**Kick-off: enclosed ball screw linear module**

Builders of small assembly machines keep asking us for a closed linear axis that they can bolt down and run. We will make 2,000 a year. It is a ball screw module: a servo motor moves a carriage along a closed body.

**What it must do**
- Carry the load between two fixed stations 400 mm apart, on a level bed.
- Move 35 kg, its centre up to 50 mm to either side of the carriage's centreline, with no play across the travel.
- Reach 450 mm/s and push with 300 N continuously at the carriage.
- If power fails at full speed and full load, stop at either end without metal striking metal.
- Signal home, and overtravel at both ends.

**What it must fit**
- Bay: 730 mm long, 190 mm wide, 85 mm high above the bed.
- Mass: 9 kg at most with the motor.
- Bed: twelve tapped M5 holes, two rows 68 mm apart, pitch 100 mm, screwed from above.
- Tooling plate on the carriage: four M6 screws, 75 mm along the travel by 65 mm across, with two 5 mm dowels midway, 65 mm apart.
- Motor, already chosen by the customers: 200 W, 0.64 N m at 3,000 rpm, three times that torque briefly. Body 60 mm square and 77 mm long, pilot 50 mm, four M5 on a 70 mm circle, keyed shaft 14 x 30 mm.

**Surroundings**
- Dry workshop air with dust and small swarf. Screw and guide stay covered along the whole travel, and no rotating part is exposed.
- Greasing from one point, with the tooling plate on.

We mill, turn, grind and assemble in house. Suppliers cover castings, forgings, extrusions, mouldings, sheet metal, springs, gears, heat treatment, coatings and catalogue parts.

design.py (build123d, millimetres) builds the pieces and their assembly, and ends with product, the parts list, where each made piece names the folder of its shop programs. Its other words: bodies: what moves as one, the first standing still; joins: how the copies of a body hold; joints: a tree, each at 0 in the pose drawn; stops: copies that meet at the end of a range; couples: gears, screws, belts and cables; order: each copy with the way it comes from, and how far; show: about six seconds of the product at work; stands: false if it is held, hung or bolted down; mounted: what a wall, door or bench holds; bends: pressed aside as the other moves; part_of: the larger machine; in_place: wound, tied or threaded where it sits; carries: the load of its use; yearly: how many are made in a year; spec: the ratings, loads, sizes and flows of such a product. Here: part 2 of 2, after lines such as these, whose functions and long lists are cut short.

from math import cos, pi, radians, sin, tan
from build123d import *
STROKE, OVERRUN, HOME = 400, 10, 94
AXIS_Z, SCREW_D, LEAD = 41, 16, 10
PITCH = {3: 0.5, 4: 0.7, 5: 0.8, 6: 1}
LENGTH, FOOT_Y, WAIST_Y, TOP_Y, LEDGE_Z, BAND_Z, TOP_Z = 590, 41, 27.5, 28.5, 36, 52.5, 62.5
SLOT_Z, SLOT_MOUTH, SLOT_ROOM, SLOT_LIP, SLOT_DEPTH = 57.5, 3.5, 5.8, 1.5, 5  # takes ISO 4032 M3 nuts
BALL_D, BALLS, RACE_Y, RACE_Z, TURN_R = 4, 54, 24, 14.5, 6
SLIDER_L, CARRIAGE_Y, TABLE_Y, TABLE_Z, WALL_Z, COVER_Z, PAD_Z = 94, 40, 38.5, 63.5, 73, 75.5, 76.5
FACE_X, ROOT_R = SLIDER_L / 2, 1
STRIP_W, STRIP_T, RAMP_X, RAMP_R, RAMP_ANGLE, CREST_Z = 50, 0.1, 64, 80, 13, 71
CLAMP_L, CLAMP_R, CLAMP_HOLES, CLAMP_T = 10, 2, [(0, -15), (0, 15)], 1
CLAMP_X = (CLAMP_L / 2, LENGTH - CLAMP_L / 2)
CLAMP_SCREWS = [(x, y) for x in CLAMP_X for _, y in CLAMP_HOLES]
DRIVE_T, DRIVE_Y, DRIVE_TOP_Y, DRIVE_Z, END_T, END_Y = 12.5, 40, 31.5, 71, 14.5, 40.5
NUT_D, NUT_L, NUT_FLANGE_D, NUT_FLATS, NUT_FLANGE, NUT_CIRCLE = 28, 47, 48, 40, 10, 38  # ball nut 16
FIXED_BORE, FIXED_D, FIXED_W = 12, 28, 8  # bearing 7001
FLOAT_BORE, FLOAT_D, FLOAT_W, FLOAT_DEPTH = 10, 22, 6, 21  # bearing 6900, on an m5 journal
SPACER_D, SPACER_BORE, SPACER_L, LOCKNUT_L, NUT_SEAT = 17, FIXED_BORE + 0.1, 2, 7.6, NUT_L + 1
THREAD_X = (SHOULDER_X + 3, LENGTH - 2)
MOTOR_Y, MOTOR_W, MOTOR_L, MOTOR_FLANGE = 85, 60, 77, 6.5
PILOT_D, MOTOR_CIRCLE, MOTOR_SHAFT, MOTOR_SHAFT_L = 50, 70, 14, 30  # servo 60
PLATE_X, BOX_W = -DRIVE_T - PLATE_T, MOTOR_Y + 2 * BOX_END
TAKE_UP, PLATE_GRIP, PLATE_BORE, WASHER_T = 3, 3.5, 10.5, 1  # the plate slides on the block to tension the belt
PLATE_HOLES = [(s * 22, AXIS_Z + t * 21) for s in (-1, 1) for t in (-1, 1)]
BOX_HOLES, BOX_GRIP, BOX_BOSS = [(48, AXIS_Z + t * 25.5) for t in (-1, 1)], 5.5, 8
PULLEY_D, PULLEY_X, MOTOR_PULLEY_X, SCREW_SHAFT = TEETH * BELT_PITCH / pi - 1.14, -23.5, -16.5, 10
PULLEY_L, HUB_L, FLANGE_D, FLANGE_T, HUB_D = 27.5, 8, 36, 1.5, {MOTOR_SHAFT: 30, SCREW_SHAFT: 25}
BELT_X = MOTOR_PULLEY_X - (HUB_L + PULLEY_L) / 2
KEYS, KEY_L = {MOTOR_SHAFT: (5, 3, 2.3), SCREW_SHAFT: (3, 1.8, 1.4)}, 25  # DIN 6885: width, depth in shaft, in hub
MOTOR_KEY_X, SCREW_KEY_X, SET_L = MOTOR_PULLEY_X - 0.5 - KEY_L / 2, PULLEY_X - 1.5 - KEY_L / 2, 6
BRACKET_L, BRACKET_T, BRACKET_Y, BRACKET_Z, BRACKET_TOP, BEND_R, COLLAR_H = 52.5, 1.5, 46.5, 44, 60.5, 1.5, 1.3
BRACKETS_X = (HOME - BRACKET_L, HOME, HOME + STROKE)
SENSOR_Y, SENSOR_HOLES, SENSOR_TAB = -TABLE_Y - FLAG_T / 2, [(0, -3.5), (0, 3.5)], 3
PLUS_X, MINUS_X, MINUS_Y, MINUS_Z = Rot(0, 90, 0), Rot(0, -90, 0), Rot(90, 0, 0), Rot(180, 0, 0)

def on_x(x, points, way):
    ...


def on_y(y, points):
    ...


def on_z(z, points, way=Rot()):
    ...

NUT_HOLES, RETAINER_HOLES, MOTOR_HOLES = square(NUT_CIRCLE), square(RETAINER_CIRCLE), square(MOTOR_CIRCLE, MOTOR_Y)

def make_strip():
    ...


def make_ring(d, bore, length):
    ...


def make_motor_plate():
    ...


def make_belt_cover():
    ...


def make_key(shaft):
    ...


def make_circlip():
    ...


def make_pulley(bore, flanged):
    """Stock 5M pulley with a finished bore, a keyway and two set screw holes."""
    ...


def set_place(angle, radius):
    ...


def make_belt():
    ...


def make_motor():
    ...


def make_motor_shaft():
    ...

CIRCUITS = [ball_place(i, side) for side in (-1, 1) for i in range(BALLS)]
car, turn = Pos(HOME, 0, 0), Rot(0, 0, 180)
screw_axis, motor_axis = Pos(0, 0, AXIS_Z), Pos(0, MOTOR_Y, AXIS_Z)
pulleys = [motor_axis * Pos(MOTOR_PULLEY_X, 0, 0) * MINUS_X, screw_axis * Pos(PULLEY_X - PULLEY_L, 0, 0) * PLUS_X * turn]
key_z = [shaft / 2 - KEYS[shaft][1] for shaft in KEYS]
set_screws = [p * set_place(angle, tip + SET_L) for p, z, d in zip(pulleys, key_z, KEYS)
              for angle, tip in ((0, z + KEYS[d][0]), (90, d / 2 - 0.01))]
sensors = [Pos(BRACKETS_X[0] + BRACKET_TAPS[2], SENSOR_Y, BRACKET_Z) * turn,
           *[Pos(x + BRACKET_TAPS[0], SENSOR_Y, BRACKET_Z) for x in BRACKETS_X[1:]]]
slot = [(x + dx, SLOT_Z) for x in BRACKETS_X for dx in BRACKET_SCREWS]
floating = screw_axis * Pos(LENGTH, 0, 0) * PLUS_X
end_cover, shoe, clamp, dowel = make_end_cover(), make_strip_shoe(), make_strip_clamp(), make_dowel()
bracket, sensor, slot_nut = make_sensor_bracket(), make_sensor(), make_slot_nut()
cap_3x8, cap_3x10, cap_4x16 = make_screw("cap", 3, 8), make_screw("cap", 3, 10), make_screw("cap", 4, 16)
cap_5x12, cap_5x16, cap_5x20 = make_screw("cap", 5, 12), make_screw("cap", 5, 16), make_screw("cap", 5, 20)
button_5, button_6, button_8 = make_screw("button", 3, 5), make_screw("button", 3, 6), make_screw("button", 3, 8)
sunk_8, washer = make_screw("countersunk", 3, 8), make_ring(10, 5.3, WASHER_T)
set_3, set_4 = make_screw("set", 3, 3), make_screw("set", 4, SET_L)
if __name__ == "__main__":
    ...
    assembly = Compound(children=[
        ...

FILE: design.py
        floating * make_ring(13.8, FLOAT_BORE, FLOAT_W),  # Floating bearing inner-1
        floating * make_ring(FLOAT_D, 14, FLOAT_W),  # Floating bearing outer-1
        floating * Pos(0, 0, FLOAT_W) * make_circlip(),  # Circlip-1
        car * make_strip(),  # Strip-1
        *[Pos(x, 0, TOP_Z + STRIP_T) * clamp for x in CLAMP_X],  # Strip clamp
        *[p * button_8 for p in on_z(TOP_Z + STRIP_T + CLAMP_T, CLAMP_SCREWS)],  # Clamp screw
        Pos(PLATE_X, 0, 0) * make_motor_plate(),  # Motor plate-1
        *[p * washer for p in on_x(-DRIVE_T - PLATE_GRIP, PLATE_HOLES, MINUS_X)],  # Plate washer
        *[p * cap_5x12 for p in on_x(-DRIVE_T - PLATE_GRIP - WASHER_T, PLATE_HOLES, MINUS_X)],  # Plate screw
        motor_axis * Pos(-DRIVE_T, 0, 0) * make_motor(),  # Servo motor-1
        motor_axis * Pos(-DRIVE_T, 0, 0) * make_motor_shaft(),  # Motor shaft-1
        *[p * cap_5x16 for p in on_x(MOTOR_FLANGE - DRIVE_T, MOTOR_HOLES, PLUS_X)],  # Motor screw
        motor_axis * Pos(MOTOR_KEY_X, 0, key_z[0]) * make_key(MOTOR_SHAFT),  # Motor key-1
        screw_axis * Pos(SCREW_KEY_X, 0, key_z[1]) * make_key(SCREW_SHAFT),  # Screw key-1
        pulleys[0] * make_pulley(MOTOR_SHAFT, flanged=True),  # Motor pulley-1
        pulleys[1] * make_pulley(SCREW_SHAFT, flanged=False),  # Screw pulley-1
        *[p * set_4 for p in set_screws],  # Set screw
        Pos(BELT_X, MOTOR_Y / 2, AXIS_Z) * make_belt(),  # Belt-1
        Pos(PLATE_X, 0, 0) * make_belt_cover(),  # Belt cover-1
        *[p * cap_4x16 for p in on_x(PLATE_X + BOX_GRIP, BOX_HOLES, PLUS_X)],  # Cover screw
        *[Pos(x, 0, 0) * bracket for x in BRACKETS_X],  # Sensor bracket
        *[p * button_6 for p in on_y(-TOP_Y - BRACKET_T, slot)],  # Bracket screw
        *[p * slot_nut for p in on_y(SLOT_LIP + 2.4 - TOP_Y, slot)],  # Slot nut
        *[p * sensor for p in sensors],  # Sensor
        *[p * q * button_6 for p in sensors for q in on_z(SENSOR_TAB, SENSOR_HOLES)],  # Sensor screw
    ])


def made(folder, material, finish, **more):
    return {"folder": folder, "material": material, "finish": finish, **more}


def thread(male, d, pitch, start, end):
    return [{"male": male, "d": d, "pitch": pitch, "from": start, "to": end}]


def stock_pulley(bore, kind, grams):
    ends = [[tuple(set_place(angle, r).position) for r in (HUB_D[bore] / 2, tip)] for angle, tip in ((0, bore / 2 + KEYS[bore][2]), (90, bore / 2))]
    return {"bought": f"timing pulley 20-5M-15, {kind}, bore {bore} H7 with keyway", "material": "aluminium", "finish": "aluminium",
            "grams": grams, "threads": [t for start, end in ends for t in thread(False, 4, PITCH[4], start, end)]}


def copies(name, last, first=1):
    return [f"{name}-{i}" for i in range(first, last + 1)]


def put(names, way, travel):
    return {"put": [names] if isinstance(names, str) else names, "from": way, "travel": travel}


X, Y, Z, BACK, FRONT, BELOW = [1, 0, 0], [0, 1, 0], [0, 0, 1], [-1, 0, 0], [0, -1, 0], [0, 0, -1]
ROW = sorted((x, f"Ball-{i}") for i, (x, y, z) in enumerate(CIRCUITS, 1))
NEAR_BALLS = [put(ball, X, 15) for x, ball in ROW if x < -FACE_X]
RUN_BALLS = [put(ball, X, FACE_X + BALL_D - x) for x, ball in ROW if abs(x) <= FACE_X]
FAR_BALLS = [put(ball, BACK, 15) for x, ball in ROW[::-1] if x > FACE_X]
TURNS = [-OVERRUN * 360 / LEAD, (STROKE + OVERRUN) * 360 / LEAD]
SCREW_UNIT = "rolled ball screw 1610 C7 with finished ends and flanged nut, wiper at the flange only"
MOTOR_UNIT = "AC servo motor 60 mm 230 V 200 W 0.64 Nm 3000 rpm with encoder"
FIXED_UNIT = "angular contact ball bearing 7001 12x28x8, sealed, matched back to back with light preload"
ALU, EXTRUDED, LIGHT = "aluminium 6061-T6", "aluminium 6063-T6", "#e6e6e1 plastic"

product = {
    "name": "Ball screw linear module, size 80, stroke 400",
    "yearly": 2000,
    "pieces": {
        "Base": made("base", EXTRUDED, "aluminium"),
        "Raceway": made("raceway", "bearing steel 100Cr6", "steel"),
        "Drive block": made("drive_block", ALU, "aluminium"),
        "End block": made("end_block", ALU, "aluminium"),
        "Drive bumper": made("drive_bumper", "rubber PU", "black rubber"),
        "End bumper": made("end_bumper", "rubber PU", "black rubber"),
        "Slider": made("slider", "case-hardening steel 16MnCr5", "steel"),
        "Return cap": made("return_cap", "PA6-GF30", "black plastic"),
        "Return guide": made("return_guide", "PA6-GF30", "black plastic"),
        "Strip shoe": made("strip_shoe", "acetal (POM)", LIGHT),
        "End cover": made("end_cover", "acetal (POM)", LIGHT),
        "Top cover": made("top_cover", EXTRUDED, "aluminium"),
        "Flag": made("flag", "steel DC01", "zinc steel"),
        "Retainer": made("retainer", ALU, "aluminium"),
        "Spacer": made("spacer", "steel C45", "blackened steel"),
        "Strip": made("strip", "stainless spring steel 301", "stainless steel", flexible=True),
        "Strip clamp": made("strip_clamp", "stainless steel 304", "stainless steel"),
        "Motor plate": made("motor_plate", ALU, "aluminium"),
        "Belt cover": made("belt_cover", "aluminium A380", "#e6e6e1 paint"),
        "Sensor bracket": made("sensor_bracket", "steel DC01", "zinc steel"),
        "Ball screw": {"bought": SCREW_UNIT, "material": "steel", "finish": "steel", "grams": 850,
                       "threads": thread(True, FIXED_BORE, 1, [PULLEY_X, 0, 0], [-DRIVE_T - 1, 0, 0])
                       + thread(True, SCREW_D, LEAD, [THREAD_X[0], 0, 0], [THREAD_X[1], 0, 0])},
        "Ball nut": {"bought": SCREW_UNIT, "material": "steel", "finish": "steel", "grams": 240,
                     "threads": thread(False, SCREW_D, LEAD, [-NUT_FLANGE, 0, 0], [NUT_L, 0, 0])},
        "Servo motor": {"bought": MOTOR_UNIT, "material": "aluminium", "finish": "#e6e6e1 paint", "grams": 780},
        "Motor shaft": {"bought": MOTOR_UNIT, "material": "steel", "finish": "steel", "grams": 60},
        "Fixed bearing inner": {"bought": FIXED_UNIT, "material": "steel", "finish": "steel", "grams": 7},
        "Fixed bearing outer": {"bought": FIXED_UNIT, "material": "steel", "finish": "steel", "grams": 15},
        "Floating bearing inner": {"bought": "BEARING 6900"},
        "Floating bearing outer": {"bought": "BEARING 6900"},
        "Locknut": {"bought": "self-locking slotted bearing nut GUK M12x1, 21 x 7.6", "material": "steel", "finish": "blackened steel", "grams": 8,
                    "threads": thread(False, FIXED_BORE, 1, [0, 0, 0], [0, 0, LOCKNUT_L])},
        "Motor pulley": stock_pulley(MOTOR_SHAFT, "two flanges", 37),
        "Screw pulley": stock_pulley(SCREW_SHAFT, "no flanges", 38),
        "Belt": {"bought": "timing belt 270-5M-15", "material": "rubber", "finish": "black rubber", "grams": 15},
        "Sensor": {"bought": "slot photo sensor 5 mm NPN 5-24 V with 4-pin connector", "material": "PBT", "finish": LIGHT, "grams": 3},
        "Magnet strip": {"bought": "flexible ferrite magnet strip 2.5 x 1.5", "material": "rubber", "finish": "black rubber", "grams": 8},
        "Grease nipple": {"bought": "flush grease nipple M4", "material": "steel", "finish": "zinc steel", "grams": 1,
                          "threads": thread(True, 4, PITCH[4], [0, 0, 0], [0, 0, -4])},
        "Motor key": {"bought": "parallel key DIN 6885 A 5x5x25", "material": "steel", "finish": "steel", "grams": 4.7},
        "Screw key": {"bought": "parallel key DIN 6885 A 3x3x25", "material": "steel", "finish": "steel", "grams": 1.7},
        **{name: {"bought": size} for name, size in {
            "Ball": "BALL 4", "Circlip": "DIN6799 8", "Slot nut": "ISO4032 M3", "Duct plug": "ISO4026 M3x3", "Set screw": "ISO4026 M4x6",
            "Block screw": "ISO4762 M4x16", "Cover screw": "ISO4762 M4x16", "Cap screw": "ISO4762 M3x8", "Retainer screw": "ISO4762 M3x10",
            "Nut screw": "ISO4762 M5x20", "Plate screw": "ISO4762 M5x12", "Motor screw": "ISO4762 M5x16", "Ear screw": "ISO7380 M3x6",
            "Top screw": "ISO10642 M3x8", "Flag screw": "ISO7380 M3x5", "Bracket screw": "ISO7380 M3x6", "Sensor screw": "ISO7380 M3x6",
            "Clamp screw": "ISO7380 M3x8", "Dowel": "ISO2338 4x16", "Plate washer": "ISO7089 M5"}.items()},
    },
    "bodies": {
        "frame": ["Base-1"],
        "rotor": ["Motor shaft-1", "Motor key-1", "Motor pulley-1", *copies("Set screw", 2)],
        "screw": ["Ball screw-1", "Screw key-1", "Screw pulley-1", *copies("Set screw", 4, 3), "Spacer-1", "Locknut-1",
                  *copies("Fixed bearing inner", 2), "Floating bearing inner-1", "Circlip-1"],
        "carriage": ["Slider-1", "Ball nut-1", "Top cover-1", "Flag-1", "Grease nipple-1", *copies("Ball", 2 * BALLS),
                     *[c for name in ("Return cap", "Duct plug", "Strip shoe", "End cover", "Flag screw") for c in copies(name, 2)],
                     *[c for name in ("Return guide", "Cap screw", "Ear screw", "Top screw", "Nut screw") for c in copies(name, 4)]],
    },
    # The raceways are bedded in toughened epoxy, their backs hard on the seats, and their grooves are ground in place
    "joins": [*[[c, "Base-1", "glue"] for c in copies("Raceway", 2) + copies("Magnet strip", 2)],
              *[[c, "Base-1", "press"] for c in copies("Dowel", 4)],
              *[[c, "Slider-1", "glue"] for c in copies("Duct plug", 2)],  # thread sealant locks the plugs and holds the grease in
              ["Drive bumper-1", "Drive block-1", "press"], ["End bumper-1", "End block-1", "press"],
              ["Floating bearing inner-1", "Ball screw-1", "press"]],
    "joints": [
        {"name": "motor", "type": "hinge", "on": "frame", "moves": "rotor", "at": [PULLEY_X, MOTOR_Y, AXIS_Z], "axis": BACK, "range": TURNS},
        {"name": "screw", "type": "hinge", "on": "frame", "moves": "screw", "at": [0, 0, AXIS_Z], "axis": BACK, "range": TURNS},
        {"name": "travel", "type": "slide", "on": "frame", "moves": "carriage", "at": [HOME, 0, RACE_Z], "axis": X,
         "range": [-OVERRUN, STROKE + OVERRUN]}],
    "stops": [{"joint": "travel", "at": -OVERRUN, "between": ["Ball nut-1", "Drive bumper-1"]},
              {"joint": "travel", "at": STROKE + OVERRUN, "between": ["Slider-1", "End bumper-1"]}],
    "couples": [{"follows": "screw", "drive": "motor", "between": ["Screw pulley-1", "Motor pulley-1"], "belt": "Belt-1"},
                {"follows": "travel", "drive": "screw", "ratio": LEAD / 360, "between": ["Ball nut-1", "Ball screw-1"]}],
    "bends": [["Strip-1", c] for c in ("Slider-1", *copies("Strip shoe", 2), *copies("End cover", 2))],
    "order": [
        {"put": ["Base-1"]},
        *[{"put": [f"Raceway-{i}"], "path": [[0, s * 12, 0], [0, 0, TOP_Z]]} for i, s in ((1, 1), (2, -1))],  # pushed outward from the channel
        put(copies("Magnet strip", 2), Z, 10), put(copies("Slot nut", 6), X, LENGTH),
        *[{"group": name, "steps": [{"put": [f"Return cap-{i}"]}, *balls, put(copies("Return guide", 2 * i, 2 * i - 1), way, 10)]}
          for name, i, balls, way in (("near cap", 1, NEAR_BALLS, X), ("far cap", 2, FAR_BALLS, BACK))],
        {"group": "slider", "steps": [  # a dummy track keeps the balls in until the slider is in the base
            {"put": ["Slider-1"]}, put(copies("Duct plug", 2), BELOW, 10), put("Grease nipple-1", FRONT, 15), put(copies("Strip shoe", 2), Z, 15),
            put("@near cap", BACK, 20), put(copies("Cap screw", 2), BACK, 20), *RUN_BALLS,
            put("@far cap", X, 20), put(copies("Cap screw", 4, 3), X, 20),
            put(["Ball screw-1", "Ball nut-1"], BACK, LENGTH), put(copies("Nut screw", 4), BACK, 30),
            put("End cover-1", BACK, 30), put("End cover-2", X, 30), put(copies("Ear screw", 4), BELOW, 10)]},  # 0.15 Nm
        put("@slider", BACK, LENGTH + 20), put(copies("Dowel", 2), BACK, 20), put(copies("Dowel", 4, 3), X, 20),
        {"group": "drive block", "steps": [{"put": ["Drive block-1"]}, put("Drive bumper-1", X, 10)]},
        put("@drive block", BACK, 90), put(copies("Block screw", 4), BACK, 25),
        *[put([f"Fixed bearing inner-{i}", f"Fixed bearing outer-{i}"], BACK, 60) for i in (1, 2)],
        put("Retainer-1", BACK, 45), put(copies("Retainer screw", 4), BACK, 20), put("Spacer-1", BACK, 45), put("Locknut-1", BACK, 45),
        put(["Floating bearing inner-1", "Floating bearing outer-1"], X, 15), put("Circlip-1", Z, 40),
        {"group": "end block", "steps": [{"put": ["End block-1"]}, put("End bumper-1", BACK, 15)]},
        put("@end block", X, 60), put(copies("Block screw", 8, 5), X, 25),
        {"put": ["Strip-1"], "in_place": "threaded"},  # under both end covers and over the shoes, then smoothed on to the magnets
        put(copies("Strip clamp", 2), Z, 15), put(copies("Clamp screw", 4), Z, 15),
        *[step for i in (1, 2, 3) for step in (
            {"group": f"sensor {i}", "steps": [{"put": [f"Sensor bracket-{i}"]}, put(f"Sensor-{i}", Z, 25),
                                               put(copies("Sensor screw", 2 * i, 2 * i - 1), Z, 25)]}, put(f"@sensor {i}", FRONT, 25))],
        put(copies("Bracket screw", 6), FRONT, 25), put("Flag-1", Z, 25), put(copies("Flag screw", 2), FRONT, 10),
        put("Top cover-1", Z, 20), put(copies("Top screw", 4), Z, 15),
        put("Motor plate-1", BACK, 45), put(copies("Plate washer", 4), BACK, 20), put(copies("Plate screw", 4), BACK, 20),
        {"group": "motor", "steps": [{"put": ["Servo motor-1", "Motor shaft-1"]}, put("Motor key-1", Z, 6), put("Motor pulley-1", BACK, 35),
                                     put("Set screw-1", Z, 10), put("Set screw-2", Y, 10)]},
        put("@motor", X, 45), put(copies("Motor screw", 4), X, 25),
        put("Screw key-1", Z, 6), put("Screw pulley-1", BACK, 35), put("Set screw-3", Z, 10), put("Set screw-4", FRONT, 10),
        {"put": ["Belt-1"], "in_place": "wound"},  # looped over the motor pulley's flange, then walked on to the plain pulley
        put("Belt cover-1", BACK, 45), put(copies("Cover screw", 2), X, 25)],
    "show": [{"move": {"motor": STROKE * 360 / LEAD}, "seconds": 3}, {"move": {"motor": 0}, "seconds": 3}],
    "carries": [{"on": ["Slider-1"], "newtons": 400}],
    "stands": False, "mounted": ["Base-1"], "part_of": "positioning machine",
    "spec": {
        "volts": 230, "watts": 200, "size": [663.5, 170, 76.5], "grams": 8000,
        "work": [{"drive": "motor", "by": "motor", "out": "travel", "travel": STROKE, "newtons": 340, "rated": 640}],
        "loads": [{"on": "Slider-1", "newtons": 340, "way": X, "at": [HOME, 0, PAD_Z]}, {"joint": "motor", "newton_metres": 0.64}],
        "mates": [["Motor plate-1", "servo 60 input"], ["Servo motor-1", "servo 60"], ["Slider-1", "M6"], ["Base-1", "M5 bolts on 68 x 100"],
                  ["Slider-1", "nut housing 16", [HOME - FACE_X, 0, AXIS_Z], BACK],
                  ["Ball nut-1", "ball nut 16"], ["Motor pulley-1", "keyed hub 14"], ["Screw pulley-1", "keyed hub 10"],
                  ["Drive block-1", "housing seat 7001"]],
    },
}
